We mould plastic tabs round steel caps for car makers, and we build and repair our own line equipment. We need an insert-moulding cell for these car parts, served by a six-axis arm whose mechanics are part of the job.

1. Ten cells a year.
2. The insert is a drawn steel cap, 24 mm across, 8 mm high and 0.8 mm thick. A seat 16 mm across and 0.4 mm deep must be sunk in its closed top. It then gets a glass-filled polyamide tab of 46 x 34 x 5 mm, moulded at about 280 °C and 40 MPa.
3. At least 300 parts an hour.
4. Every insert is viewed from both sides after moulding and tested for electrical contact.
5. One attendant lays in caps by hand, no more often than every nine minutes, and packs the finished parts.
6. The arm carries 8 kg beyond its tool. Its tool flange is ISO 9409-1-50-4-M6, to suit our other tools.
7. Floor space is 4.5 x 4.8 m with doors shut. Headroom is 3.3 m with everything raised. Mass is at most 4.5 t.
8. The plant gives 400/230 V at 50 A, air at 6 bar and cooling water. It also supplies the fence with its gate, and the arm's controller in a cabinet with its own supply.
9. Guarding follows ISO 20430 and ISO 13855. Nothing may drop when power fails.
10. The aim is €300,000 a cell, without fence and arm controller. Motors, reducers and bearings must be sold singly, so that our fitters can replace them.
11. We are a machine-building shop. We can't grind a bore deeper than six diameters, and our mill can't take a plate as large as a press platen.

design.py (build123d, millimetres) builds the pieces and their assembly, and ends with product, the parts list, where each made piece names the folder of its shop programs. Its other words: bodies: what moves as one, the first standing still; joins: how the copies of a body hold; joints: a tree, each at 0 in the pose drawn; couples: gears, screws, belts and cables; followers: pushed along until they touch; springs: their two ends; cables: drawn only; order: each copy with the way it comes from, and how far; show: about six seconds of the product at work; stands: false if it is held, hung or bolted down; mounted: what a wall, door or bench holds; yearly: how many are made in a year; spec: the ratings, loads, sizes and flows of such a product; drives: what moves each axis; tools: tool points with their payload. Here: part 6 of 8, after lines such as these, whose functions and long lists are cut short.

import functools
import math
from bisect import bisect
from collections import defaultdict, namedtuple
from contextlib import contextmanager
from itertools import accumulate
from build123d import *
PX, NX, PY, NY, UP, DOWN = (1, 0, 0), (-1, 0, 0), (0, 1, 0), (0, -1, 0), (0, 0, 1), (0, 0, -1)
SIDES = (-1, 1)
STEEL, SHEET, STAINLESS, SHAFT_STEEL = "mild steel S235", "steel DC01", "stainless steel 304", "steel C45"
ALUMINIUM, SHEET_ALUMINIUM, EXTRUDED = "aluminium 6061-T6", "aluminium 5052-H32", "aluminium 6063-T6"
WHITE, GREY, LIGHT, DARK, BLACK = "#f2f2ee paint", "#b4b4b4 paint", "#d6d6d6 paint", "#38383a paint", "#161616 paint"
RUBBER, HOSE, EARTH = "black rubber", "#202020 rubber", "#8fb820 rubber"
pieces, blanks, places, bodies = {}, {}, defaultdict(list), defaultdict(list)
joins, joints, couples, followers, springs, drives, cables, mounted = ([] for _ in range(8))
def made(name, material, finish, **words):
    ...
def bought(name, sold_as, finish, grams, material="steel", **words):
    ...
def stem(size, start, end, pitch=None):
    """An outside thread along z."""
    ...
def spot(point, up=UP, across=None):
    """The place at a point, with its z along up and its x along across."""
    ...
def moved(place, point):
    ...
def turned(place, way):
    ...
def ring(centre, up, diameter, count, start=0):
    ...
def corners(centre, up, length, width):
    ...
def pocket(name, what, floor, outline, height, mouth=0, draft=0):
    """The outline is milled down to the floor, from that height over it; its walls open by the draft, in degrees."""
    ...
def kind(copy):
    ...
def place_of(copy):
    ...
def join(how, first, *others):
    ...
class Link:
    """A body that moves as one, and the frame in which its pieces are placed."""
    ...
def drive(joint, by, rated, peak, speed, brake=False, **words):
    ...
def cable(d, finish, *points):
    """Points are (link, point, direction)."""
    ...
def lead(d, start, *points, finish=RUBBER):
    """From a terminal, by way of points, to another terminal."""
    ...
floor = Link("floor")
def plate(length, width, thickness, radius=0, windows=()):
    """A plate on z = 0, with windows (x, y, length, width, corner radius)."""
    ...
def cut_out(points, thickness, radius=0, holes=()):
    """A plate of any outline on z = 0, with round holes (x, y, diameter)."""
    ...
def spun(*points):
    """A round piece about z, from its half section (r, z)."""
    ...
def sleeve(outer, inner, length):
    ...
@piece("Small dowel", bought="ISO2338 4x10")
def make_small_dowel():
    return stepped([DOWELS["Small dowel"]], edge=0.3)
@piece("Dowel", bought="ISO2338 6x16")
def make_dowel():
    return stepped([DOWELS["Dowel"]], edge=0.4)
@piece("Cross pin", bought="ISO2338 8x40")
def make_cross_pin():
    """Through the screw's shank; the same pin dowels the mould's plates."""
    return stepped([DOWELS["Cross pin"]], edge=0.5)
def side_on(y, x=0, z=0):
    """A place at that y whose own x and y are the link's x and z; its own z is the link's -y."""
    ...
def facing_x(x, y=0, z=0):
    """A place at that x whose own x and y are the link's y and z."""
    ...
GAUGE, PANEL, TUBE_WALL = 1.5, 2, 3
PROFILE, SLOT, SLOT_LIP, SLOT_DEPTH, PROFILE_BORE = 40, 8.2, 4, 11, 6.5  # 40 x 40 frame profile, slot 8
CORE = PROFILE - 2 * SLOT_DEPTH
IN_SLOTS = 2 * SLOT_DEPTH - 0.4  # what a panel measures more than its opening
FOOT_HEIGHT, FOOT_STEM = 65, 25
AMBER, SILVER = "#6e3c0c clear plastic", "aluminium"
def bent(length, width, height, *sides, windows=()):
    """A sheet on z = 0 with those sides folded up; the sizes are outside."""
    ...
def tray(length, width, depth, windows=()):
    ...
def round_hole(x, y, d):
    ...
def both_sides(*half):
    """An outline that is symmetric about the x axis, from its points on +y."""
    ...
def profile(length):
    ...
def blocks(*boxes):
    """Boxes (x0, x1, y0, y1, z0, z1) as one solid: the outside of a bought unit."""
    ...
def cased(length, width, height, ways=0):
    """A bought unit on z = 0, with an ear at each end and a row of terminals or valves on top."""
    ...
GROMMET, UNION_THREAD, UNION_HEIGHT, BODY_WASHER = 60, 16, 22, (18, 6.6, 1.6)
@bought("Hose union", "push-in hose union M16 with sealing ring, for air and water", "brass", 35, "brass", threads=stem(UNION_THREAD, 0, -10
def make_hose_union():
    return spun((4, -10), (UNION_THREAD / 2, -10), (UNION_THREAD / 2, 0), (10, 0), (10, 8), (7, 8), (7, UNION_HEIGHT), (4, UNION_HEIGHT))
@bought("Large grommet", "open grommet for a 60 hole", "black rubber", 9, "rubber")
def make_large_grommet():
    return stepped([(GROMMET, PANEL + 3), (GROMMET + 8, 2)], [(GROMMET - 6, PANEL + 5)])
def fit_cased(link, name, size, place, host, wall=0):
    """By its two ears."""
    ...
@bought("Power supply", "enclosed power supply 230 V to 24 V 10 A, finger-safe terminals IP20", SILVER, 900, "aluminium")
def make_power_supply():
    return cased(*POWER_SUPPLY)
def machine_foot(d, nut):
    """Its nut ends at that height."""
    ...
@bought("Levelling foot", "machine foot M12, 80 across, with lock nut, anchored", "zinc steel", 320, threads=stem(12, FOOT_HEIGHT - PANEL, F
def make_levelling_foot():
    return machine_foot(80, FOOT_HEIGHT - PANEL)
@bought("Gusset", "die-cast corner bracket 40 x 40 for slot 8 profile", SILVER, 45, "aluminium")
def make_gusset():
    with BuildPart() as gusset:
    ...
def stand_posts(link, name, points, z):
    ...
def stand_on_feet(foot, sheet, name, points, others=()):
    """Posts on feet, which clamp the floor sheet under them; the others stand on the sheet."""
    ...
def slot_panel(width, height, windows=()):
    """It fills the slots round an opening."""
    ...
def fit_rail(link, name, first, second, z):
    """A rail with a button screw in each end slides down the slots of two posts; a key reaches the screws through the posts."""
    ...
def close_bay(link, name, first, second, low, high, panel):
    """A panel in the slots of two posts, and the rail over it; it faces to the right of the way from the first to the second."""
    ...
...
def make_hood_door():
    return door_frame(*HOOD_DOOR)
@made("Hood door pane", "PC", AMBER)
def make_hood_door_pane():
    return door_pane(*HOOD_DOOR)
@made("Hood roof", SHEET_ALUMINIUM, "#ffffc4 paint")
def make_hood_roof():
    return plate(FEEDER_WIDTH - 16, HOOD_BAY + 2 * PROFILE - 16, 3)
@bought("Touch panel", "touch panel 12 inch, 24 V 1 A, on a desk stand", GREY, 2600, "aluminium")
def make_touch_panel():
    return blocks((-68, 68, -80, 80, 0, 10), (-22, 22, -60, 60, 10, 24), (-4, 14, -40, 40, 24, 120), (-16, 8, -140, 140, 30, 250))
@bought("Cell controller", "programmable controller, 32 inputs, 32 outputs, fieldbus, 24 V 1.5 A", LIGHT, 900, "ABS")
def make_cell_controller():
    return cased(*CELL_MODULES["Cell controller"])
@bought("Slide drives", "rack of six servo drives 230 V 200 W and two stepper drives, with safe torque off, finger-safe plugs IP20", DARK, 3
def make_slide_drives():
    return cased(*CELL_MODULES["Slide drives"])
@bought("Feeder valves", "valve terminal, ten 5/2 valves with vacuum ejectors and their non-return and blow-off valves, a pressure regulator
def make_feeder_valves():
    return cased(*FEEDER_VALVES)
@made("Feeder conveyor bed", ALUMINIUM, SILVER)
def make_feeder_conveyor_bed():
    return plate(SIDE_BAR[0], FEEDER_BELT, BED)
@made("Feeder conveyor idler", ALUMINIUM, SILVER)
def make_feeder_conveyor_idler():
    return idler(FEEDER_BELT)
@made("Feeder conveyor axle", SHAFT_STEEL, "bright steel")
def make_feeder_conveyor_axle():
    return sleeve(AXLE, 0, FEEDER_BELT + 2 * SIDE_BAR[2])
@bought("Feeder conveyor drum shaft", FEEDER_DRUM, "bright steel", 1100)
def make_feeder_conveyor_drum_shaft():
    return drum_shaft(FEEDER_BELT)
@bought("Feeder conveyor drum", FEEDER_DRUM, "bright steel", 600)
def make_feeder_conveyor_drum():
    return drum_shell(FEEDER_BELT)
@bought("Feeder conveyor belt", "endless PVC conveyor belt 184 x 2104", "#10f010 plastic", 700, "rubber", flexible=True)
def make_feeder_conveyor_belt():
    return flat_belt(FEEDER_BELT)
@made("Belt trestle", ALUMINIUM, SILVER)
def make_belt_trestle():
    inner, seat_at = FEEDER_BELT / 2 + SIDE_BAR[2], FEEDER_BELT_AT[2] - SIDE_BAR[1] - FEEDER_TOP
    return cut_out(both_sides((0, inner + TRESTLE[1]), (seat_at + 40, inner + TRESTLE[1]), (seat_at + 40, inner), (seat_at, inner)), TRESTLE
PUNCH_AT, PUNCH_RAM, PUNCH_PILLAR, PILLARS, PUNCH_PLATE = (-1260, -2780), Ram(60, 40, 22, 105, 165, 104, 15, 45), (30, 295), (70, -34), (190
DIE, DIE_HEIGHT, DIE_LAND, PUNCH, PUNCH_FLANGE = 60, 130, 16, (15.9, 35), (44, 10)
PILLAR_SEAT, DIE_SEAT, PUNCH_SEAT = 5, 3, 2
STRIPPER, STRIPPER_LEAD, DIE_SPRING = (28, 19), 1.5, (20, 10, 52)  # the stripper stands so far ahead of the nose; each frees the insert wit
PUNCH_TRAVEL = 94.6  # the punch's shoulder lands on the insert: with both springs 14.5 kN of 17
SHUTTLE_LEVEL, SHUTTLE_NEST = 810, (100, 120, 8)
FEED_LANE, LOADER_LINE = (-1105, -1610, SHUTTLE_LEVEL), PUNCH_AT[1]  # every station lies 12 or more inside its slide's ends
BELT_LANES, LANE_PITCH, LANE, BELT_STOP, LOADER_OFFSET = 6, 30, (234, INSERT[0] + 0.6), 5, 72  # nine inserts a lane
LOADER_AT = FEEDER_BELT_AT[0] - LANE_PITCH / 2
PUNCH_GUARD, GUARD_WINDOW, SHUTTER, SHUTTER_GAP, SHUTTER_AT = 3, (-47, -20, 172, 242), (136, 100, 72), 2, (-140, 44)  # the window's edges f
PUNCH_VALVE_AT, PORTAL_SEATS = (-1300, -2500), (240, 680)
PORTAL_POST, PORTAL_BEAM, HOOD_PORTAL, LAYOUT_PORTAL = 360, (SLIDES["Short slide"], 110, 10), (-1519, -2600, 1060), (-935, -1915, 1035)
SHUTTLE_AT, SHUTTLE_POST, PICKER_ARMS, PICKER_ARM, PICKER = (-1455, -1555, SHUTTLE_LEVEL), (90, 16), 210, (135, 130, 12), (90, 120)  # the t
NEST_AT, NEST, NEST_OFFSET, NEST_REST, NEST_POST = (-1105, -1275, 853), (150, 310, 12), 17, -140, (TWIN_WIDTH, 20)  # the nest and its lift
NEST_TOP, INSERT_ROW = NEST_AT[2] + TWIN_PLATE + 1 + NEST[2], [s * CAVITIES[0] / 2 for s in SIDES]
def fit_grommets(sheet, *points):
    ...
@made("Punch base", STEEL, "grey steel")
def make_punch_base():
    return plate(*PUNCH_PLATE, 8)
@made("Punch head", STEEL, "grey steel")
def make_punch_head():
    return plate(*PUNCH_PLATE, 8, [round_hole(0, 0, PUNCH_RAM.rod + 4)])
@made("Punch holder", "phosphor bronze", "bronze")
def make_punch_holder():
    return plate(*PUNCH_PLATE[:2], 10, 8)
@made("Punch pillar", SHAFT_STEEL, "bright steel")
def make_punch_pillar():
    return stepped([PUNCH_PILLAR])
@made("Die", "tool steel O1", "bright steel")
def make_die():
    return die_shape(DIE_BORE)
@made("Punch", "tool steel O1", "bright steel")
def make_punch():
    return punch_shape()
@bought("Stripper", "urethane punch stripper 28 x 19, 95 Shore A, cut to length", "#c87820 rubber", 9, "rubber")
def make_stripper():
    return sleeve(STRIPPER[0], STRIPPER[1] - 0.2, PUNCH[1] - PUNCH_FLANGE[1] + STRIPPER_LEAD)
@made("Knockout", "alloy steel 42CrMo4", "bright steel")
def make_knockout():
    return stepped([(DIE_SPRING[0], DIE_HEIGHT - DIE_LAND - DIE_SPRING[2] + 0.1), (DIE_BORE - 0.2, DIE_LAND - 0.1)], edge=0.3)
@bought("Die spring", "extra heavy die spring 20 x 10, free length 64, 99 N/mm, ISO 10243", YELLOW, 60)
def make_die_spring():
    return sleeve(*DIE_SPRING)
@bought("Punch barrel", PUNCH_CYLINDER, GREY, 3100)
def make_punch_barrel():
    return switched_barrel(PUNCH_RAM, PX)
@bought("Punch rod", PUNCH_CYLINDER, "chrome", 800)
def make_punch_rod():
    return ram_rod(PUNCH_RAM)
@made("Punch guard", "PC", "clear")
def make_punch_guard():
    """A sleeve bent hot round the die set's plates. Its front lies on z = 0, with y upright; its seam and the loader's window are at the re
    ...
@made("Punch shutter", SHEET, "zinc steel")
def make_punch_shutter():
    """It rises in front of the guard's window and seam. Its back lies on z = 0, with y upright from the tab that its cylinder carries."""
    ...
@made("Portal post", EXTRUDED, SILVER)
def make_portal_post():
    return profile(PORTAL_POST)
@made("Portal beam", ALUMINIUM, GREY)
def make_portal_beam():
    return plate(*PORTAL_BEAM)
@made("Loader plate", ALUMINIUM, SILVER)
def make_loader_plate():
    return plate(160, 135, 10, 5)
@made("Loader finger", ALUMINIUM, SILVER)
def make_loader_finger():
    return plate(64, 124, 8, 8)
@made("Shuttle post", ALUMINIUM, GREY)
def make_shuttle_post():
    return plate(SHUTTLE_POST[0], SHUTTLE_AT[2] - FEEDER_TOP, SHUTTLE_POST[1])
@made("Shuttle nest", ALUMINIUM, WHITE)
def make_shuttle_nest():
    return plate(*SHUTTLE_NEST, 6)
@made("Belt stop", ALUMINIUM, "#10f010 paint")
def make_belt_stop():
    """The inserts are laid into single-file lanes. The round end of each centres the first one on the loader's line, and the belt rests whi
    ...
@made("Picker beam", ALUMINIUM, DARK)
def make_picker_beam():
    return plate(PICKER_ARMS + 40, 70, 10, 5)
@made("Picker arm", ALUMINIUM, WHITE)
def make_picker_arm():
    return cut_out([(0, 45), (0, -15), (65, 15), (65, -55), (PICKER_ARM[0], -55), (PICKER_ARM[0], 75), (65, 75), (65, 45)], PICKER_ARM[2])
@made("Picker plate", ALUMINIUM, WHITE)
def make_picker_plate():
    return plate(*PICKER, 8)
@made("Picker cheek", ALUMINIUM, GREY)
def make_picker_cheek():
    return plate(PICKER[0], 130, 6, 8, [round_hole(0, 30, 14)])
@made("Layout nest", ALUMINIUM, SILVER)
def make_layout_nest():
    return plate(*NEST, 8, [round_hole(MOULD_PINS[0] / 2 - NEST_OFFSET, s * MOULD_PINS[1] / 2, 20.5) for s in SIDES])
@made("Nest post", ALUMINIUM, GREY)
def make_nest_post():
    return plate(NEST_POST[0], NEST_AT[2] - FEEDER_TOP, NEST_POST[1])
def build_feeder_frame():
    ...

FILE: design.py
def fit_lift(top, joint, at, load, thickness, load_at, **words):
    """A long cylinder on a post, which hangs through the top plate and pushes up."""
    lift, high = floor.within(spot((*at, NEST_AT[2]), DOWN)), NEST_AT[2] - FEEDER_TOP
    with floor.aside(joint + " on its post"):
        post = lift.put("Nest post", side_on(TWIN_THICK / 2 + NEST_POST[1], 0, high / 2))
        moving = fit_cylinder(lift, joint, "Long cylinder", (0, TWIN_THICK / 2, 0), NY, post, NEST_POST[1], load, thickness, load_at, screws=(TWIN_HOLE, high - 20), **words)
    lift.screw(6, [(s * 20, (TWIN_THICK + NEST_POST[1]) / 2, high + TOP_PLATE) for s in SIDES], DOWN, [(top, TOP_PLATE)], post)
    return moving


def build_nest(top):
    """The pickers fill it row by row; it then rises past the portal, and the tool takes the four inserts."""
    rods, nest = fit_lift(top, "nest lift", NEST_AT[:2], "Layout nest", NEST[2], Pos(NEST_OFFSET, 0), after={"layout": -270})
    for x in INSERT_ROW:
        for y in (-CAVITIES[1] / 2, CAVITIES[1] / 2, NEST_REST):  # on the last row one picker hands over to the other
            insert_pocket(rods, nest, (x, y, -NEST[2]), DOWN)


def guard_punch(top, unit, sole, head, roof):
    """The hood's bays are open, so the die set has a guard of its own. The shutter drops to let the loader in; the two seat valves
    in the punch's feed have current only while the switch sees it up. It runs on 1 bar, 60 N, and can't hurt a finger (ISO 14120)."""
    long, wide, thick = PUNCH_PLATE
    face, side = -wide / 2 - PUNCH_GUARD, long / 2 + 0.5 + PUNCH_GUARD
    guard = unit.put("Punch guard", spot((0, face, 0), PY, NX), travel=520)
    for host, z in ((sole, thick / 2), (head, roof + thick / 2)):
        unit.screw(4, [(s * 40, face, z) for s in SIDES], PY, [(guard, PUNCH_GUARD)], host, button=True)
    back = wide / 2 + PUNCH_GUARD + SHUTTER_GAP + GAUGE - SHUTTER_AT[1]
    fit_lift(top, "punch shutter", unit.at(*SHUTTER_AT, 0)[:2], "Punch shutter", GAUGE, spot((SHUTTER_AT[0], back, GAUGE), NY, NX), out=STROKES["Long cylinder"], bar=1)
    sensor = unit.put("Door sensor", facing_x(side, 15, roof + thick / 2), PX, 40)
    unit.screw(4, [(side + 4, 15 + s * (DOOR_SENSOR[0] / 2 + 7), roof + thick / 2) for s in SIDES], NX, [(sensor, 4), (guard, PUNCH_GUARD)], head, gap=0.5)
    fit_box(floor, "Holding valve", Pos(*PUNCH_VALVE_AT, FEEDER_TOP), top, VALVE_SCREWS, HOLDING_VALVE[2], TOP_PLATE)


def build_punch(top):
    """A die set with two diagonal pillars: the punch works midway between them, so they only pull."""
    unit = floor.within(Pos(*PUNCH_AT, FEEDER_TOP))
    ram, pad, thick = Link("punch", unit.frame), Link("knock-out", unit.frame), PUNCH_PLATE[2]
    roof, bed, pillars = thick + PUNCH_PILLAR[1] - 2 * PILLAR_SEAT, thick - DIE_SEAT, [Vector(PILLARS) * s for s in SIDES]
    under = roof + thick - PUNCH_RAM.reach - 10
    with unit.aside("die set"):
        sole = unit.put("Punch base")
        unit.seat(sole, "Seat of the die", (0, 0, thick), UP, DIE, DIE_SEAT)
        coil = unit.put("Die spring", Pos(0, 0, bed))
        pad.put("Knockout", Pos(0, 0, bed + DIE_SPRING[2]))
        die = unit.put("Die", Pos(0, 0, bed))
        unit.screw(6, [(0, s * 21, 7) for s in SIDES], UP, [(sole, bed - 7)], die, sink=7)
        posts = unit.put_all("Punch pillar", [Pos(at + (0, 0, thick - PILLAR_SEAT)) for at in pillars])
        for at, post in zip(pillars, posts):
            unit.seat(sole, "Seat of a pillar", at + (0, 0, thick), UP, PUNCH_PILLAR[0], PILLAR_SEAT)
            unit.screw(12, [at + (0, 0, 13)], UP, [(sole, thick - PILLAR_SEAT - 13)], post, sink=13)
        with unit.aside("punch head", UP, 400):
            head = unit.put("Punch head", Pos(0, 0, roof))
            pair = unit.lay("Punch barrel", spot((0, 0, roof + thick), DOWN)), ram.lay("Punch rod", spot((0, 0, roof + thick), DOWN))
            unit.bring(pair)
            unit.screw(8, ring((0, 0, roof + thick + PUNCH_RAM.thick), UP, 84, 4, 45), DOWN, [(pair[0], PUNCH_RAM.thick)], head)
            holder, nose = ram.put("Punch holder", Pos(0, 0, under), DOWN), under + PUNCH_SEAT - PUNCH[1]
            ram.seat(holder, "Seat of the punch", (0, 0, under), DOWN, PUNCH_FLANGE[0], PUNCH_SEAT)
            ram.screw(8, [(0, 0, under + PUNCH_SEAT)], UP, [(holder, 10 - PUNCH_SEAT)], pair[1])
            punch = ram.put("Punch", Pos(0, 0, nose), DOWN)
            ram.drill(punch, (0, 0, under + PUNCH_SEAT), DOWN, 14, 9)  # room of a head
            ram.bolt(4, 16, [(s * 18, 0, under + PUNCH_SEAT - PUNCH_FLANGE[1]) for s in SIDES], UP, [(punch, PUNCH_FLANGE[1])], holder, wall=10 - PUNCH_SEAT)
            join("press", punch, ram.put("Stripper", Pos(0, 0, nose - STRIPPER_LEAD), DOWN, 40))
        for at, post in zip(pillars, posts):
            unit.seat(head, "Seat of a pillar", at + (0, 0, roof), DOWN, PUNCH_PILLAR[0], PILLAR_SEAT)
            ram.seat(holder, "Guide of a pillar", at + (0, 0, under), DOWN, PUNCH_PILLAR[0] + 0.05, 10.5)
            unit.screw(12, [at + (0, 0, roof + thick)], DOWN, [(head, thick - PILLAR_SEAT)], post)
    unit.screw(8, [(at.X, -at.Y, -TOP_PLATE) for at in pillars], UP, [(top, TOP_PLATE)], sole)
    guard_punch(top, unit, sole, head, roof)
    unit.drill(die, (0, 0, bed), UP, DIE_SPRING[0] + 0.5, DIE_HEIGHT - DIE_LAND)  # room of the knock-out
    pad.joint("knock-out", "slide", floor, (0, 0, bed + DIE_HEIGHT - DIE_LAND), DOWN, (0, HALF_SHEAR), holds_by="load")
    springs.append({"copy": coil, "from": [floor.body, unit.at(0, 0, bed)], "to": [pad.body, unit.at(0, 0, bed + DIE_SPRING[2])]})
    ram.joint("punch", "slide", floor, (0, 0, roof), DOWN, (0, PUNCH_TRAVEL))
    drive("punch", pair, 15000, 17500, 150)


def build_portal(place, top, feet, sides=(1, 1)):
    """A beam for a short slide, which two posts carry; the place is the slide's, on the beam's face."""
    portal, thick = floor.within(place), PORTAL_BEAM[2]
    points = [portal.at(x, 0, -thick - PROFILE / 2)[:2] for x in feet]
    posts = stand_posts(floor, "Portal post", points, FEEDER_TOP)
    for post, side in zip(posts, sides):
        fit_gusset(floor, post, portal.way(DOWN), top, TOP_PLATE, side=side)
    beam = portal.put("Portal beam", Pos(PORTAL_BEAM[0] / 2, 0, -thick), travel=50)
    for x, post in zip(feet, posts):
        screw_to_profile(portal, 6, [(x, s * 20, -6) for s in SIDES], DOWN, [(beam, thick - 6)], post.copy, sink=6)
    return beam


def build_loader(top):
    """It takes each insert from the belt's stop to the die, and on to the feed shuttle."""
    place = spot(HOOD_PORTAL, NY)
    beam = build_portal(place, top, (329, 499), (1, -1))
    carrier, carriage = fit_slide(floor, "loader", "Short slide", place, LOADER_AT - HOOD_PORTAL[0] - LOADER_OFFSET, [(x, beam, PORTAL_BEAM[2]) for x in PORTAL_SEATS], after={"punch shutter": -STROKES["Long cylinder"]})
    holder = load_carriage(carrier, carriage, "Loader plate", 10, Pos(35, -17))
    upright = Link(carrier.body)
    rods, finger = fit_cylinder(upright, "loader lift", "Short cylinder", carrier.at(LOADER_OFFSET, -80, 10), NY, holder, 10, "Loader finger", 8, Pos(0, 50))
    fit_cups(rods, finger, (0, rods.at(0, 0, 0)[1] - LOADER_LINE))
    drag_chain(floor, carrier, 66, 100, 70)


def fit_shuttle(joint, slide, place, at, seats, across, way=UP):
    """A slide with a nest for a row of inserts."""
    carrier, carriage = fit_slide(floor, joint, slide, place, at, seats, way)
    nest = load_carriage(carrier, carriage, "Shuttle nest", SHUTTLE_NEST[2], Rot(0, 0, across))
    for x in INSERT_ROW:
        insert_pocket(carrier, nest, (*polar(x, across), SHUTTLE_NEST[2]))
    return carrier


def build_transfer(top, seats):
    """The second picker takes the rows from the feed shuttle; the short shuttle brings one out for sampling."""
    drag_chain(floor, fit_shuttle("shuttle", "Short slide", Pos(SHUTTLE_AT), NEST_AT[0] - SHUTTLE_AT[0], seats, 0), 62, 180)

    place = spot(LAYOUT_PORTAL, NX, PY)
    beam = build_portal(place, top, (185, 640))
    carrier, carriage = fit_slide(floor, "layout", "Short slide", place, 565, [(x, beam, PORTAL_BEAM[2]) for x in PORTAL_SEATS])
    upright, root = Link(carrier.body), Vector(carrier.at(0, 0, 10))
    with carrier.aside("picker beam"):
        holder = carrier.put("Picker beam")
        arms = []
        for s in (1, -1):
            at = root + (0, s * PICKER_ARMS / 2, 0)
            arms.append((at, upright.put("Picker arm", spot(at - (0, PICKER_ARM[2] / 2, 0), PY, NX), NX)))
            upright.screw(5, [at + (10, 0, z) for z in (-3, 25)], NX, [(holder, 10)], arms[-1][1])
    carrier.screw(5, corners((0, 0, 10), UP, *CARRIAGE_SCREWS), DOWN, [(holder, 10)], carriage, wall=SLIDE_TOP - 47)
    for k, (at, arm) in enumerate(arms, 1):
        rods, sole = fit_cylinder(upright, f"picker {k}", "Short cylinder", at + (-100, -PICKER_ARM[2] / 2, -50), NY, arm, PICKER_ARM[2], "Picker plate", 8, Rot(0, 0, 180 * (k - 1)))
        fit_cups(rods, sole, *[(x, 30 * SIDES[k - 1]) for x in INSERT_ROW])
        for s in SIDES:
            cheek = rods.put("Picker cheek", side_on(s * (PICKER[1] / 2 + 3) + 3, 0, 57), (0, s, 0), 40)
            rods.screw(4, [(x * 24, s * (PICKER[1] / 2 + 6), -4) for x in SIDES], (0, -s, 0), [(cheek, 6)], sole)


def guard_hood(sill, post, corner):
    """A switch on the sill senses the door's frame: punch, shutter and loader have power only while it is shut. A stop button sits on the post toward the bench."""
    bed = floor.within(spot((post.at.X, HOOD_SENSOR_AT, FEEDER_TOP + PROFILE), UP, PY))
    screw_to_profile(bed, 4, [(s * (DOOR_SENSOR[0] / 2 + 7), 0, 4) for s in SIDES], DOWN, [(bed.put("Door sensor", way=NY, travel=60), 4)], sill, button=True)
    fit_stop_button(spot(corner.at + (0, PROFILE / 2, HOOD_HEIGHT - 130), PY, UP), corner.copy)


def fit_stop_button(place, bar):
    box = floor.within(place)
    screw_to_profile(box, 4, [(s * STOP_BUTTON_EARS, 0, 4) for s in SIDES], DOWN, [(box.put("Stop button", travel=100), 4)], bar, button=True)


def build_hood(top, feed_seats, trestles):
    (left, right), near, low, high = FEEDER_X, FEEDER_Y[2], FEEDER_TOP + PROFILE / 2, FEEDER_TOP + HOOD_HEIGHT - PROFILE / 2
    posts = stand_posts(floor, "Hood post", [(left, HOOD_BACK), (left, near), (ANNEX_X, near), (right, near), (right, HOOD_BACK)], FEEDER_TOP)
    open_bays = [("Hood side rail", *posts[:2]), ("Hood side rail", *posts[3:]), ("Hood short rail", *posts[2:4]), ("Hood back rail", posts[4], posts[0])]
    sills = [fit_rail(floor, *bay, low) for bay in open_bays]
    fit_rail(floor, "Hood front rail", *posts[1:3], low)
    for x, sill in zip(FEEDER_X, sills):
        sunk = [Vector(x, y, low + CORE / 2) for y in (near + 130, HOOD_BACK - 130)]
        for head in sunk:
            floor.drill(sill, head + (0, 0, SLOT_DEPTH), DOWN, 9, SLOT_LIP + 0.5)
        floor.screw(5, sunk, DOWN, [(sill, CORE + SLOT_DEPTH)], top, wall=TOP_PLATE)
    fit_shuttle("feed shuttle", "Long slide", spot(FEED_LANE, UP, NY), 800, feed_seats, 90, (0, 1, 1))
    with floor.aside("feeder conveyor"):
        sides, _ = build_conveyor(floor.within(Pos(FEEDER_BELT_AT) * Rot(0, 0, -90)), "Feeder conveyor", FEEDER_BELT)
    for y, trestle in trestles:
        for s, side in zip(SIDES, sides):
            head = (FEEDER_BELT_AT[0] + s * (FEEDER_BELT / 2 + SIDE_BAR[2] + TRESTLE[1]), y, FEEDER_BELT_AT[2] - 34)
            floor.bolt(6, 20, [head], (-s, 0, 0), [(trestle, TRESTLE[1])], side, wall=SIDE_BAR[2])
    spots = {side: [Vector(FEEDER_BELT_AT[0] + s * (FEEDER_BELT + SIDE_BAR[2]) / 2, LOADER_LINE + y, FEEDER_BELT_AT[2]) for y in (-115, 25)] for s, side in zip(SIDES, sides)}
    floor.put_all("Body washer", [Pos(at) for row in spots.values() for at in row], travel=20)
    stop = floor.put("Belt stop", Pos(FEEDER_BELT_AT[0], LOADER_LINE, FEEDER_BELT_AT[2] + BODY_WASHER[2]), travel=40)
    for side, row in spots.items():
        floor.screw(6, [at + (0, 0, BELT_STOP + BODY_WASHER[2]) for at in row], DOWN, [(stop, BELT_STOP)], side, gap=BODY_WASHER[2])
    build_loader(top)
    brow = close_bay(floor, "Hood front rail", *posts[1:3], low, high, "Hood pane")
    heads = [fit_rail(floor, *bay, high) for bay in open_bays]
    hang_door(floor, "hood door", "Hood door", posts[0].copy, (left - PROFILE / 2, HOOD_BACK - PROFILE / 2, (low + high) / 2), NY, NX, HOOD_DOOR[0], 260, "Hood door pane")
    guard_hood(sills[0], posts[0], posts[4])
    height = FEEDER_TOP + HOOD_HEIGHT
    roof = floor.put("Hood roof", Pos((left + right) / 2, (near + HOOD_BACK) / 2, height))
    for x, rail in zip(FEEDER_X, heads):
        screw_to_profile(floor, 4, [(x, y, height + 3) for y in (near + 80, HOOD_BACK - 80)], DOWN, [(roof, 3)], rail, button=True)
    for y, rail, xs in ((near, brow, (left + 80, ANNEX_X - 80)), (near, heads[2], (right - 80,)), (HOOD_BACK, heads[3], (left + 80, (left + right) / 2, right - 80))):
        screw_to_profile(floor, 4, [(x, y, height + 3) for x in xs], DOWN, [(roof, 3)], rail, button=True)
    floor.drill(roof, (-1410, -2485, height + 3), DOWN, 12, 3.5)  # for the panel's lead
    panel = floor.put("Touch panel", Pos(-1410, -2485, height + 3))
    floor.screw(5, corners((-1410, -2485, height + 13), UP, 112, 136), DOWN, [(panel, 10)], roof, wall=3)


def build_feeder():
    top, seats, feed_seats, trestles = build_feeder_frame()
    build_hood(top, feed_seats, trestles)
    build_transfer(top, seats)


build_feeder()


# ================================================================ Bench: two shuttles take the mouldings under cameras and probes

BENCH_X, BENCH_Y, BENCH_FRAME, BENCH_PLATE = (-280, 290, 955), (-1715, -880), 420, 10  # the posts' lines
BENCH_TOP, BENCH_OPENING = BENCH_FRAME + BENCH_PLATE, BENCH_FRAME - FOOT_HEIGHT - 2 * PROFILE
BENCH_BAYS, BENCH_DEPTH, SLIDING_DOOR = [b - a - PROFILE for a, b in zip(BENCH_X, BENCH_X[1:])], BENCH_Y[1] - BENCH_Y[0] - PROFILE, 310
BENCH_OUTLINE = [(x + i * PROFILE / 2, y + j * PROFILE / 2) for x, i, y, j in ((BENCH_X[0], -1, BENCH_Y[0], -1), (BENCH_X[2], 1, BENCH_Y[0], -1), (BENCH_X[2], 1, BENCH_Y[1], 1), (BENCH_X[0], -1, BENCH_Y[1], 1))]
LANES, LANE_START, SHUTTLES_AT, TURNER, TURNER_AXIS, TURNER_WALL = (-1480, -1150), -300, (135, 850), (125, 45), 140, (150, 200, 16)
STAND_X, STAND_Y, STAND_TRAYS, STAND_HEIGHT, LIFTER_FRONT = (60, 230), (-1695, -985), (-1560, -1170), 440, 867
GANTRY_X, GANTRY_HEIGHT, CAMERA_FRONT, PROBE_FRONT, PROBES, SCREEN = 765, 510, 775, 779, 78, (330, 280, 145)
TEST_NEST, TEST_CENTRE, TEST_POCKET, SLUG_WAY = (192, CAVITIES[0] + MOULDING[1] + 23, 16), 38, 7, 20  # the sprue's slug hangs in a hole
BENCH_DUCT, BENCH_OUTLETS, CHAIN_SIDE = (-150, -1320), ((820, -1560), (820, -1660)), 110
TURNER_UNIT = "rotary actuator 125, stepper with 18 to 1 gearing and brake, 12 N m, 24 V"


@made("Bench floor", SHEET, WHITE)
def make_bench_floor():
    return cut_out(BENCH_OUTLINE, PANEL, holes=[(*at, GROMMET) for at in (*BENCH_OUTLETS, BENCH_DUCT)])


@made("Bench top", ALUMINIUM, WHITE)
def make_bench_top():
    return cut_out(BENCH_OUTLINE, BENCH_PLATE, holes=[(700, -1630, 40), (*BENCH_DUCT, 40), (GANTRY_X + 45, STAND_Y[1] - 50, 24)])


@made("Bench post", EXTRUDED, SILVER)
def make_bench_post():
    return profile(BENCH_FRAME - FOOT_HEIGHT)


@made("Bench right rail", EXTRUDED, SILVER)
def make_bench_right_rail():
    return profile(BENCH_BAYS[1])


@made("Bench end rail", EXTRUDED, SILVER)
def make_bench_end_rail():
    return profile(BENCH_DEPTH)


@made("Bench left panel", SHEET, GREY)
def make_bench_left_panel():
    return slot_panel(BENCH_BAYS[0], BENCH_OPENING)


@made("Bench right panel", SHEET, GREY)
def make_bench_right_panel():
    return slot_panel(BENCH_BAYS[1], BENCH_OPENING)


@made("Bench end panel", SHEET, GREY)
def make_bench_end_panel():
    return slot_panel(BENCH_DEPTH, BENCH_OPENING)


@made("Sliding door", SHEET, GREY)
def make_sliding_door():
    return slot_panel(SLIDING_DOOR - IN_SLOTS, BENCH_OPENING, [(SLIDING_DOOR / 2 - 40, 0, *PULL[::-1], 10)])


@made("Shuttle plate", ALUMINIUM, WHITE)
def make_shuttle_plate():
    return plate(200, 180, 10, 8)


@made("Turner wall", ALUMINIUM, GREY)
def make_turner_wall():
    return plate(*TURNER_WALL, 6, [round_hole(0, TURNER_AXIS - 10 - TURNER_WALL[1] / 2, 56)])


@bought("Turner", TURNER_UNIT, DARK, 1900, "aluminium")
def make_turner():
    return spun((25.05, 0), (TURNER[0] / 2, 0), (TURNER[0] / 2, 10), (46, 10), (46, 28), (30, 30), (30, TURNER[1]), (0, TURNER[1]), (0, 22), (32, 22), (32, 8), (25.05, 8))


@bought("Turner flange", TURNER_UNIT, "bright steel", 450)
def make_turner_flange():
    return spun((0, -TURNER_WALL[2] - 2), (25, -TURNER_WALL[2] - 2), (25, 8.1), (31.9, 8.1), (31.9, 21.9), (0, 21.9))


@made("Cradle", ALUMINIUM, GREY)
def make_cradle():
    return plate(100, 60, 12, 5)


@made("Test nest", "acetal (POM)", "black plastic")
def make_test_nest():
    return plate(*TEST_NEST, 8, [round_hole(4, 0, SLUG_WAY), *[round_hole(x, y, INSERT[0] + 1) for x, y, _ in corners((4, 0, 0), UP, *CAVITIES[::-1])]])


@made("Stand post", EXTRUDED, BLACK)
def make_stand_post():
    return profile(STAND_HEIGHT)


@made("Stand long rail", EXTRUDED, BLACK)
def make_stand_long_rail():
    return profile(STAND_Y[1] - STAND_Y[0] - PROFILE)


@made("Stand short rail", EXTRUDED, BLACK)
def make_stand_short_rail():
    return profile(STAND_X[1] - STAND_X[0] - PROFILE)


@made("Stand tray", ALUMINIUM, "#e6f0fa paint")
def make_stand_tray():
    return plate(STAND_X[1] - STAND_X[0] + PROFILE, 290, 10, 6, [(0, 0, 14, 50, 6)])


@made("Lifter upright", ALUMINIUM, GREY)
def make_lifter_upright():
    return cut_out(both_sides((0, 60), (70, 60), (180, 34), (275, 34)), 10)


@made("Lifter plate", ALUMINIUM, "#8890a8 paint")
def make_lifter_plate():
    return plate(90, 28, 8, 4)


@made("Gantry post", EXTRUDED, "#787f86 paint")
def make_gantry_post():
    return profile(GANTRY_HEIGHT)


@made("Camera plate", ALUMINIUM, BLACK)
def make_camera_plate():
    return plate(2 * PROBES + TWIN_WIDTH, 185, 10, 5)


@made("Probe plate", "acetal (POM)", "white plastic")
def make_probe_plate():
    return plate(100, 56, 16, 6)


@bought("Test probe", "spring test probe M8, 5 A", "brass", 9, "brass", threads=stem(8, 0, -16))
def make_test_probe():
    return spun((0, -16), (4, -16), (4, 0), (6, 0), (6, 4), (2, 4), (2, 28), (0, 30))


@made("Light screen", SHEET, "#7a7a7a paint")
def make_light_screen():
    return bent(*SCREEN, PX)


@bought("Bar light", "LED bar light 200, 24 V 8 W", "white plastic", 260, "aluminium")
def make_bar_light():
    return cased(200, 36, 34)


@bought("Stop button", "emergency stop in a box, two opening contacts", "#e8c818 paint", 170, "ABS")
def make_stop_button():
    return blocks((-48, 48, -20, 20, 0, 4), (-34, 34, -34, 34, 0, 55), (-18, 18, -18, 18, 55, 80))


@bought("Terminal box", "terminal box with cable glands and a keyed 24-pole socket", LIGHT, 450, "ABS")
def make_terminal_box():
    return cased(*TERMINAL_BOX)


@bought("Camera", "smart camera with lens and red ring light, 24 V 12 W", "#3a0c0c paint", 520, "aluminium")
def make_camera():
    """Its back is on y = 0; it looks down."""
    with BuildPart() as camera:
        add(blocks((-24, 24, 0, 70, 50, 130)))
        with Locations((0, 46)):
            add(spun((14, 0), (42, 0), (42, 22), (18, 24), (18, 50), (0, 50), (0, 12), (14, 12)))
    return camera.part


def build_bench_frame():
    low, high, (front, rear) = FOOT_HEIGHT + PROFILE / 2, BENCH_FRAME - PROFILE / 2, BENCH_Y
    standing, middle = [(x, y) for x in BENCH_X[::2] for y in BENCH_Y], [(BENCH_X[1], y) for y in BENCH_Y]
    sheet, *posts = stand_on_feet("Levelling foot", "Bench floor", "Bench post", standing, middle)
    fit_grommets(sheet, *BENCH_OUTLETS, BENCH_DUCT)
    fit_cased(floor, "Earth bar", EARTH_BAR, Pos(-150, -1230, FOOT_HEIGHT), sheet, PANEL)
    fit_cased(floor, "Terminal box", TERMINAL_BOX, Pos(-150, -1420, FOOT_HEIGHT), sheet, PANEL)
    fit_cased(floor, "Feeder valves", FEEDER_VALVES, Pos(420, -1420, FOOT_HEIGHT), sheet, PANEL)  # the bench has the same terminal as the feeder
    posts = dict(zip(standing + middle, posts))
    bay = lambda name, first, second, panel: fit_bay(floor, "Annex side rail" if name == "left" else f"Bench {name} rail", posts[first], posts[second], low, high, panel and f"Bench {name} panel")[1]
    bay("left", (BENCH_X[0], front), (BENCH_X[1], front), True)
    bay("left", (BENCH_X[1], rear), (BENCH_X[0], rear), True)
    bay("right", (BENCH_X[2], rear), (BENCH_X[1], rear), True)
    ends = bay("end", (BENCH_X[0], rear), (BENCH_X[0], front), True), bay("end", (BENCH_X[2], front), (BENCH_X[2], rear), True)

    pair, start = (posts[BENCH_X[1], front], posts[BENCH_X[2], front]), BENCH_X[1] + PROFILE / 2 - SLOT_DEPTH
    fit_rail(floor, "Bench right rail", *pair, low)
    door = Link("bench door", spot((start + SLIDING_DOOR / 2, front - SLOT / 2 + 0.1, (low + high) / 2 - 0.2), PY))
    with door.aside("sliding door", NY, 500):
        join("press", door.put("Sliding door"), door.put("Flush pull", spot((SLIDING_DOOR / 2 - 40, 0, 0), DOWN, PY), DOWN, 40))
    fit_rail(floor, "Bench right rail", *pair, high)
    door.joint("bench door", "slide", floor, (0, 0, 0), PX, (0, BENCH_BAYS[1] + 2 * SLOT_DEPTH - SLIDING_DOOR))

    top = floor.put("Bench top", Pos(0, 0, BENCH_FRAME))
    for x, rail in zip(BENCH_X[::2], ends):
        screw_to_profile(floor, 6, [(x, y, BENCH_TOP) for y in (front + 90, sum(LANES) / 2, rear - 90)], DOWN, [(top, BENCH_PLATE)], rail)
    fit_stop_button(facing_x(BENCH_X[2] + PROFILE / 2, sum(LANES) / 2, high), ends[1])
    return top


def build_shuttle(n, top):
    """The arm loads its nest, where ball plungers hold the mouldings; it turns over, to show the camera both sides."""
    carrier, carriage = fit_slide(floor, f"bench shuttle {n}", "Long slide", Pos(LANE_START, LANES[n - 1], BENCH_TOP), SHUTTLES_AT[n - 1] - LANE_START, [(x, top, BENCH_PLATE) for x in (200, 700, 1210)])
    nest, face, thick = Link(f"turner {n}", carrier.frame * Pos(0, 0, TURNER_AXIS)), -80, TURNER_WALL[2]
    with carrier.aside(f"fixture {n}"):
        sole = carrier.put("Shuttle plate")
        wall = carrier.put("Turner wall", facing_x(face, 0, 10 + TURNER_WALL[1] / 2))
        carrier.screw(6, [(face + thick / 2, s * 58, 0) for s in SIDES], UP, [(sole, 10)], wall)
        pair = carrier.lay("Turner", spot((face, 0, TURNER_AXIS), NX)), nest.lay("Turner flange", spot((face, 0, 0), NX))
        carrier.bring(pair, NX, 80)
        carrier.screw(5, ring((face - 10, 0, TURNER_AXIS), PX, TURNER[0] - 14, 4, 45), PX, [(pair[0], 10)], wall)
        cradle = nest.put("Cradle", facing_x(face + thick + 2), PX, 80)
        nest.screw(6, [(face + thick + 14, s * 15, 0) for s in SIDES], NX, [(cradle, 12)], pair[1])
    carrier.screw(5, corners((0, 0, 10), UP, *CARRIAGE_SCREWS), DOWN, [(sole, 10)], carriage, wall=SLIDE_TOP - 47)
    high = 30 + TEST_NEST[2]
    with nest.aside(f"test nest {n}", UP, 60):
        mouldings = nest.put("Test nest", Pos(TEST_CENTRE - 4, 0, 30))
        for x, y, z in corners((TEST_CENTRE, 0, high - TEST_POCKET), UP, *CAVITIES[::-1]):
            pocket("Test nest", "Pocket of a moulding", spot(*nest.own(mouldings, (x, y, z), UP)), RectangleRounded(MOULDING[0] + 0.4, MOULDING[1] + 0.4, 6), TEST_POCKET)
            nest.screw_in("Ball plunger", [(x, math.copysign(TEST_NEST[1] / 2, y), z + MOULDING[2] / 2)], (0, math.copysign(1, y), 0), mouldings, 4, 11, True)
        pocket("Test nest", "Way of the runner", spot(*nest.own(mouldings, (TEST_CENTRE, 0, high - TEST_POCKET), UP)), RectangleRounded(CAVITIES[1] + 12, 44, 6), TEST_POCKET)
    nest.screw(5, [(face + thick + 8, s * 35, high) for s in SIDES], DOWN, [(mouldings, TEST_NEST[2])], cradle)
    nest.joint(f"turner {n}", "hinge", carrier, (face, 0, 0), PX, (-180, 180))
    drive(f"turner {n}", pair, 12, 18, 300, True)
    side, stroke = -SIDES[n - 1] * CHAIN_SIDE, SLIDES["Long slide"] - SLIDE_MOTOR - 2 * SLIDE_END - CARRIAGE
    anchor = LANE_START + SLIDE_MOTOR + SLIDE_END + stroke / 2 - SHUTTLES_AT[n - 1]  # at the middle of the stroke
    drag_chain(floor, carrier, side, (stroke / 2 + CARRIAGE - anchor) / 2, anchor=anchor)
    cable(6, RUBBER, (carrier, (-CARRIAGE / 2, side, 45), PX), (carrier, (-20, side, 75), UP), (carrier, (face - 10, side, 110), NX), (carrier, (face - 38, math.copysign(30, side), TURNER_AXIS), (0, -side, 0)))
    rail, middle = Link(floor.body, carrier.frame), side + math.copysign(42, side)
    cable(6, RUBBER, (rail, (anchor, side, -45), PX), (rail, (anchor, middle, -45), NX), (floor, (BENCH_DUCT[0] + 50, LANES[n - 1] + middle, BENCH_TOP + 25), NX), (floor, (*BENCH_DUCT, BENCH_TOP), DOWN))


def build_stand(top):
    """The arm lays samples on its trays; its two cylinders lift mouldings off the shuttles."""
    height = BENCH_TOP + STAND_HEIGHT
    posts = stand_posts(floor, "Stand post", [(x, y) for x in STAND_X for y in STAND_Y], BENCH_TOP)
    for post in posts:
        fit_gusset(floor, post, NX if post.at.X == STAND_X[0] else PX, top, BENCH_PLATE)
    rails = [fit_rail(floor, "Stand long rail", *posts[k:k + 2], height - PROFILE / 2) for k in (0, 2)]
    for k in (0, 1):
        fit_rail(floor, "Stand short rail", *posts[k::2], height - PROFILE / 2)
    face = STAND_X[0] - PROFILE / 2
    for n, (lane, y) in enumerate(zip(LANES, STAND_TRAYS), 1):
        shelf = floor.put("Stand tray", Pos(sum(STAND_X) / 2, y, height))
        for x, rail in zip(STAND_X, rails):
            screw_to_profile(floor, 6, [(x, y + s * 85, height + 10) for s in SIDES], DOWN, [(shelf, 10)], rail)
        upright = floor.put("Lifter upright", spot((face, lane, height - PROFILE), NX, UP), NX)
        screw_to_profile(floor, 6, [(face - 10, lane + s * 51, height - PROFILE / 2) for s in SIDES], PX, [(upright, 10)], rails[0])
        rods, holder = fit_cylinder(floor, f"lifter {n}", "Long cylinder", (face - 10, lane, LIFTER_FRONT + 5), NX, upright, 10, "Lifter plate", 8, Pos(0, 2), out=62)
        fit_cups(rods, holder, *[(x, 6) for x in INSERT_ROW])

def build_gantry(top):
    height, face = BENCH_TOP + GANTRY_HEIGHT, GANTRY_X - PROFILE / 2
    posts = stand_posts(floor, "Gantry post", [(GANTRY_X, y) for y in STAND_Y], BENCH_TOP)
    for post in posts:
        fit_gusset(floor, post, PX, top, BENCH_PLATE)
    rail = fit_rail(floor, "Stand long rail", *posts, height - PROFILE / 2)
    lamp = floor.put("Bar light", Pos(GANTRY_X, sum(STAND_Y) / 2, height) * Rot(0, 0, 90))
    screw_to_profile(floor, 4, [(GANTRY_X, sum(STAND_Y) / 2 + s * 107, height + 4) for s in SIDES], DOWN, [(lamp, 4)], rail, button=True)
    screen = floor.put("Light screen", spot((face - SCREEN[0] / 2, STAND_Y[1] - PROFILE / 2 + SCREEN[2], BENCH_TOP + SCREEN[1] / 2), NY, PX), NX)
    screw_to_profile(floor, 4, [(face - GAUGE, STAND_Y[1], BENCH_TOP + z) for z in (80, 230)], PX, [(screen, GAUGE)], posts[1].copy, button=True)
    for n, lane in enumerate(LANES, 1):
        with floor.aside(f"camera {n}", NX):
            holder = floor.put("Camera plate", spot((face, lane, height - 92.5), NX))
            camera = floor.put("Camera", spot((face - 10, lane, CAMERA_FRONT), UP, PY), NX)
            floor.screw(4, [(face, lane + s * 15, CAMERA_FRONT + 90) for s in SIDES], NX, [(holder, 10)], camera)
        screw_to_profile(floor, 6, [(face - 10, lane + s * PROBES, height - PROFILE / 2) for s in SIDES], PX, [(holder, 10)], rail)
        for k, s in enumerate(SIDES, 2 * n - 1):
            rods, head = fit_cylinder(floor, f"probe {k}", "Short cylinder", (face - 10, lane + s * PROBES, PROBE_FRONT), NX, holder, 10, "Probe plate", 16, Pos(0, 16.5))
            rods.screw_in("Test probe", [(-s * (PROBES - CAVITIES[0] / 2), y, -16) for y in (18, 32)], DOWN, head, 8, 16, True)


def build_bench():
    top = build_bench_frame()
    for n in (1, 2):
        build_shuttle(n, top)
    build_stand(top)
    build_gantry(top)


build_bench()
arm_interface = fit_cased(floor, "Terminal box", TERMINAL_BOX, Pos(240, 100, PEDESTAL_FLOOR) * Rot(0, 0, 90), "Pedestal floor plate-1")  # the arm's controller plugs in here


# ================================================================ Outfeed: a belt with the bin for good parts, and the stand of the reject bin

OUTFEED_BELT, OUTFEED_AT, OUTFEED_LEGS, OUTFEED_BRACE, GOOD_BIN = 330, (963, -2610, 722), (-2965, -2965 + HOOD_BAY + PROFILE), 135, (500, 300, 170)
OUTFEED_X, OUTFEED_LEG = [OUTFEED_AT[0] + s * (OUTFEED_BELT + SIDE_BAR[2]) / 2 for s in SIDES], OUTFEED_AT[2] - SIDE_BAR[1] - FOOT_HEIGHT
REJECT_X, REJECT_Y, REJECT_HEIGHT, REJECT_BIN = [925 + s * (FRONT_BAYS[1] + PROFILE) / 2 for s in SIDES], (-2016, -1802), 675, (327, 245, 95)  # the long rails of both stands are the hood's
OUTFEED_DRUM = "drum motor 48 x 328, 24 V 20 W, 80 rpm"


@bought("Conveyor foot", "machine foot M12, 48 across, with lock nut, anchored", "#27c4d4 paint", 160, threads=stem(12, FOOT_HEIGHT, FOOT_HEIGHT + FOOT_STEM))
def make_conveyor_foot():
    return machine_foot(48, FOOT_HEIGHT)


@made("Outfeed leg", EXTRUDED, BLACK)
def make_outfeed_leg():
    return profile(OUTFEED_LEG)


@made("Outfeed cross brace", EXTRUDED, BLACK)
def make_outfeed_cross_brace():
    return profile(OUTFEED_X[1] - OUTFEED_X[0] - PROFILE)


@made("Outfeed conveyor bed", ALUMINIUM, SILVER)
def make_outfeed_conveyor_bed():
    return plate(SIDE_BAR[0], OUTFEED_BELT, BED)


@made("Outfeed conveyor idler", ALUMINIUM, SILVER)
def make_outfeed_conveyor_idler():
    return idler(OUTFEED_BELT)


@made("Outfeed conveyor axle", SHAFT_STEEL, "bright steel")
def make_outfeed_conveyor_axle():
    return sleeve(AXLE, 0, OUTFEED_BELT + 2 * SIDE_BAR[2])


@bought("Outfeed conveyor drum shaft", OUTFEED_DRUM, "bright steel", 1400)
def make_outfeed_conveyor_drum_shaft():
    return drum_shaft(OUTFEED_BELT)


@bought("Outfeed conveyor drum", OUTFEED_DRUM, "bright steel", 1050)
def make_outfeed_conveyor_drum():
    return drum_shell(OUTFEED_BELT)


@bought("Outfeed conveyor belt", "endless PVC conveyor belt 324 x 2104", "#10f010 plastic", 1230, "rubber", flexible=True)
def make_outfeed_conveyor_belt():
    return flat_belt(OUTFEED_BELT)


@made("Good bin", SHEET_ALUMINIUM, "#6e3436 paint")
def make_good_bin():
    return tray(*GOOD_BIN)


@made("Reject leg", EXTRUDED, BLACK)
def make_reject_leg():
    return profile(REJECT_HEIGHT)


@made("Reject short rail", EXTRUDED, BLACK)
def make_reject_short_rail():
    return profile(REJECT_Y[1] - REJECT_Y[0] - PROFILE)


@made("Reject bin", SHEET_ALUMINIUM, "#9a9a9a paint")
def make_reject_bin():
    return tray(*REJECT_BIN)


def build_outfeed():
    _, *legs = stand_on_feet("Conveyor foot", None, "Outfeed leg", [(x, y) for x in OUTFEED_X for y in OUTFEED_LEGS])
    braces = []
    for k in (0, 1):
        braces.append(fit_rail(floor, "Outfeed cross brace", *legs[k::2], OUTFEED_BRACE))
        fit_rail(floor, "Hood side rail", *legs[2 * k:2 * k + 2], OUTFEED_BRACE)
    for k, leg in enumerate(legs):
        way = Vector(PX if k < 2 else NX)
        corner = floor.within(spot(Vector(leg.at.X, leg.at.Y, OUTFEED_BRACE + PROFILE / 2) + way * PROFILE / 2, UP, way))
        gusset = corner.put("Gusset", way=(1, 0, 1), travel=60)
        screw_to_profile(corner, 6, [(24, 0, 6)], DOWN, [(gusset, 6)], braces[k % 2])
        screw_to_profile(corner, 6, [(6, 0, 26)], NX, [(gusset, 6)], leg.copy)
    with floor.aside("outfeed conveyor"):
        sides, belt = build_conveyor(floor.within(Pos(OUTFEED_AT) * Rot(0, 0, -90)), "Outfeed conveyor", OUTFEED_BELT)
    for k, leg in enumerate(legs):
        fit_gusset(floor, leg, NY if k % 2 else PY, sides[k // 2], 0, FOOT_HEIGHT + OUTFEED_LEG)
    join("rests", floor.put("Good bin", Pos(OUTFEED_AT[0], -2345, OUTFEED_AT[2]) * Rot(0, 0, 90)), belt)

    legs = stand_posts(floor, "Reject leg", [(x, y) for x in REJECT_X for y in REJECT_Y], 0)
    mounted.extend(leg.copy for leg in legs)
    rails = [fit_rail(floor, "Hood short rail", *legs[k::2], REJECT_HEIGHT - PROFILE / 2) for k in (0, 1)]
    for k in (0, 2):
        fit_rail(floor, "Reject short rail", *legs[k:k + 2], REJECT_HEIGHT - PROFILE / 2)
    join("rests", floor.put("Reject bin", Pos(sum(REJECT_X) / 2, sum(REJECT_Y) / 2, REJECT_HEIGHT)), *rails)


build_outfeed()


# ================================================================ Cables and hoses
#
# 400/230 V, three phases, neutral and earth, 50 A: mains to the four-pole main switch and its fuses in the press cabinet. Two contactors in series feed the pump set (400 V, 15 A),
#   the servo drive the table motor (400 V, 9 A peak). Between a phase and neutral, behind the heater contactor, lie the six relays, with the four band heaters (2.6 A each), the nozzle heater (0.7 A)
#   and the sprue bush (1.3 A), and the 24 V 10 A supply of the press controller, its safety controller, the sensors and the valves. Each zone has two thermocouples, one for the controller
#   and one for the temperature limiter, whose contact lies with an output of the safety controller in the heater contactor's coil circuit.
# Positions, to the press controller: the stroke sensor ends recovery at 61 and switches to holding pressure, which the relief valve sets; the clamp's transducer and the carriage's switch release
#   injection; the table turns only with the clamp open and the ejector's rod and both plates home. The punch's two switches go to the cell controller and release shutter and loader.
# 400 V, 16 A: the arm's controller stands in its own cabinet. Its six drives and its 24 V 5 A brake output come to the power socket in the base;
#   the power harness takes them and the earth wire to motors and brakes 1 to 6 (14, 14, 10, 8, 8 and 5 A peak).
# 24 V, 1 A: the signal socket feeds the encoder board, which gives 5 V and the backup cell to the six encoders by the signal harness.
#   The tool line, with its air hose, runs beside them to the valve terminal, the vacuum switches and the reed switches.
# 230 V, 10 A, a phase and neutral from the press cabinet, by the isolator beside the annex's door: the annex holds the drives of the six slides and two turners, and a 24 V 10 A supply for the cell controller, the touch panel,
#   the safety controller, the fan, the feeder's and the bench's valves, two drum motors (0.9 A each), two cameras, the probes and the bar light.
# Air, 6 bar: from the shop to the feeder valves, and from their dump valve to the bench valves and the inlet on the arm's base, and through the arm to the tool.
# Water: from the shop to the oil cooler and the two manifolds on the upper mould, and from these to that half, the feed throat and, by a slack turn round the front tie bar, the table.
# Stop, in two channels: the buttons on hood and bench and the sensors of the hood's door and the punch's shutter go to the annex's safety controller; the press's button,
#   its four door sensors, two light curtains, two scanners and the fence gate's socket go to a second one
#   in the press cabinet; a safe bus links the two. The second drops both pump contactors, the heater contactor, the table drive's torque, and the current of the valve stack and the clamp's holding valve; the first takes
#   the torque off the slides, shuts the punch's seat valves, vents the air, and stops the arm through the terminal box on the pedestal.
#   The front curtain, which the arm breaks too, blocks only clamp, injection and table; the shutter's sensor only the punch.
# Fieldbus: the cell controller interlocks the press controller, which also works the punch's valve, and the arm's controller.

HEATER_WAY, CABINET_WINDOW = (-480, 499), Vector((HOUSING_BACK + DECK_BACK) / 2, HOUSING_SIDE, CABINET_UNDER + CABINET[1] / 2 + ENTRY_AT)
thick_ways, thin_ways = iter(THICK_WAYS), iter(THIN_WAYS)

def terminal(copy, way, shift=(0, 0, 0)):
    """A point of a cable as it leaves a unit, in the middle of the face that looks that way."""
    box, way = (place_of(copy) * blanks[kind(copy)]()).bounding_box(), Vector(way)
    return Link(next(body for body in bodies if copy in bodies[body])), box.center() + way * abs(box.size.dot(way)) / 2 + shift, way


def fixed(*points):
    return [(floor, point, way) for point, way in points]


def entry(d):
    """The next free way of the cabinet's cable entry is pierced for a cable of that size. Gives its points, from the inside out."""
    x, z = next(thick_ways if d > 6 else thin_ways)
    at = CABINET_WINDOW + (x, 0, z)
    press.drill("Cable entry-1", at, PY, d, 7)
    return [(press, at + (0, y, 0), NY) for y in (20, -15)]


def gland(row, x, way=PY, z=0):
    """A cable's point in a grommet of the annex's partition."""
    return floor, (ANNEX_MIDDLE[0] + x + math.copysign(GLAND_PITCH / 2 - 20, x), FEEDER_Y[2] - 4, (FOOT_HEIGHT + FEEDER_FRAME) / 2 + GLANDS[row] + z), way


def backward(points):
    return [(link, point, -Vector(way)) for link, point, way in points[::-1]]


def out_of_feeder(x, y):
    """Along the feeder's floor, and down through its grommet."""
    return fixed(((-900 + x, -1120, 180 + 2 * y), PY), ((-900 + x, -1000 + y, FOOT_HEIGHT), DOWN))


def into_bench(y):
    return fixed(((-780, -1040 + y, 8), (1, -0.6, 0)), ((-330, BENCH_DUCT[1] + y, 8), PX), ((BENCH_DUCT[0], BENCH_DUCT[1] + y, FOOT_HEIGHT), UP))


def plug(copy, point, way):
    """A cable's point at a plug, given in the copy's own coordinates."""
    return terminal(copy, UP)[0], moved(place_of(copy), point), turned(place_of(copy), way)


def wire_arm():
    board = base.within(spot((BOX_END - STANDOFF - BOARD[2] - 6, BOARD_AT, CONNECTOR_HEIGHT), NX))
    cable(7, RUBBER, (base, (BOX_END - 13, SOCKETS[1], CONNECTOR_HEIGHT), NX), (board, (*BOARD_HEADER, 3), DOWN))
    for x, y in ENCODER_PLUGS[1:]:
        cable(3, RUBBER, (board, (x + 4, y, 0), UP), (base, (215, 8, 24), NX))
    power, air = ((base, (BOX_END - 13, y, CONNECTOR_HEIGHT + z), NX) for y, z in ((SOCKETS[0], 0), AIR_INLET))
    for sizes, start, shift, over in (((14, 12, 9), power, -8, 0), ((9, 8, 7), (board, (*ENCODER_PLUGS[0], 0), UP), 8, 0), ((6, 6), air, 1, 10)):
        through_base = [start, (base, (215, shift - 2 * over, 24), NX), (base, (70, shift - 2 * over, 16), NX), (base, (0, shift, 62), UP), (turret, (over, 0.9 * shift, 185), UP)]
        loop = [(turret, (x, shift - 56, z - over), way) for x, z, way in ((-16, 400, (-0.3, 0, 1)), (-100, 500, (-1, 0, 1)), (-140, 620, UP), (-60, 715, PX))]  # slack for all of the second axis's range
        to_arm = [(turret, (over - 8, shift - 30, 300), (0, -0.3, 1)), *loop, (lower_arm, (-35 + shift, -92, ARM_PORTS[0] - over), NY), (lower_arm, (-30 + shift, -150 - over, 260), UP)]
        to_elbow = [(lower_arm, (-30 + shift, -185 - over, 470), UP), (lower_arm, (-35 + shift, -140, ARM_PORTS[1] + over), PY), (lower_arm, (-110, -116, 600 + shift + 2 * over), (-0.6, 0, 1))]
        to_elbow += [(elbow, (-80, -115, 50 + shift + 2 * over), (1, 0, 0.2)), (elbow, (-20 + shift, -84, 25 + over), PY), (elbow, (-20 + shift, -60, 25), PY)]
        to_wrist = [(elbow, (20, -20, 0.8 * shift), (1, 0.5, 0)), (elbow, (95, 0, 0.75 * shift), PX), (forearm, (HUB_END, 0, 0.75 * shift), PX), (forearm, (WRIST_MOTORS[1] - 31, 0, shift), PX)]
        for d, run in zip(sizes, (through_base, through_base[-1:] + to_arm + to_elbow, to_elbow[-1:] + to_wrist)):  # it thins where leads branch off
            cable(d, HOSE if start is air else RUBBER, *run)
    in_turret, in_elbow = (turret, (0, 0, 185), UP), (elbow, (-20, -60, 25), PY)
    cable(8, RUBBER, in_turret, (turret, (-30, 82, 260), (-0.5, 0.3, 1)), (turret, (-MOTOR_1_OUT + 17, 76, 279), NX))
    cable(8, RUBBER, in_turret, (turret, (5, 90, 330), (0.2, 0.6, 1)), (turret, (SHOULDER_OUT - 76, 159, SHOULDER_HEIGHT - 17), UP))
    cable(7, RUBBER, in_elbow, (elbow, (-62, 0, -20), (0, 0.5, -1)), (elbow, (-62, 33, -ELBOW_OFFSET + 17), DOWN))
    cable(6, RUBBER, in_elbow, (elbow, (0, 20, 20), PY), (elbow, (5, GEAR_CENTRES - 30, 0), PY))
    cable(5, RUBBER, in_elbow, (elbow, (95, -7, 0), PX), (forearm, (HUB_END, -7, 0), PX), (forearm, (TUBE_END - 60, 0, -18), PX), (forearm, (HOSE_PORT - 14, 0, -34), (1, 0, -0.3)), (forearm, (WRIST_MOTORS[1] + 25, 0, -36), PX), (forearm, (WRIST_MOTORS[0] - 10, 0, -30), (1, 0, 0.6)))
    out = [in_elbow, (elbow, (95, 7, 1), PX), (forearm, (HUB_END, 7, 1), PX), (forearm, (TUBE_END - 60, 0, 18), PX), (forearm, (HOSE_PORT - 14, 0, 33), (1, 0, 0.3)), (forearm, (HOSE_PORT, 0, WRIST_HALF - 8), UP)]
    out += [(forearm, (HOSE_PORT + 25, 0, 80), PX), (forearm, (FOREARM - 90, 75, 80), (0.8, 1, -0.4)), (forearm, (FOREARM - 30, 108, 0), (1, 0, -0.3)), (wrist, (40, 105, 0), PX)]  # over the fifth axis
    out += [(hand, (-28 + 2 * k, *polar(80, 45 * k - J6)), (0, *polar(1, 45 * k - J6 + 90))) for k in range(1, 9)]  # a slack turn round the sixth
    cable(6, HOSE, *out, (hand, (20, 0, 130), (1, 0, 0.8)), (hand, (100, 0, 160), PX), (hand, (TOOL_REAR + 46, 0, TOOL_TOP + 56), DOWN))
    for n, s in enumerate(SIDES, 1):
        lead(6, terminal(f"Long cylinder body-{n}", UP), terminal("Valve terminal-1", UP, (0, -s * 55, 0)), finish=HOSE)
        lead(4, terminal(f"Vacuum generator-{n}", UP), terminal("Valve terminal-1", UP, (0, -s * 30, 0)), finish=HOSE)
    window = [(hand, (TOOL_REAR + 22, 60, 50), PY), (hand, (TOOL_REAR + 5, 85, 60), NX), (hand, (TOOL_REAR - 8, 85, 85), UP), (hand, (TOOL_REAR + 5, 70, 100), PX)]
    lead(4, terminal("Short cylinder body-1", NY, (0, 0, 35)), *window, terminal("Valve terminal-1", PX, (0, -65, 0)), finish=HOSE)
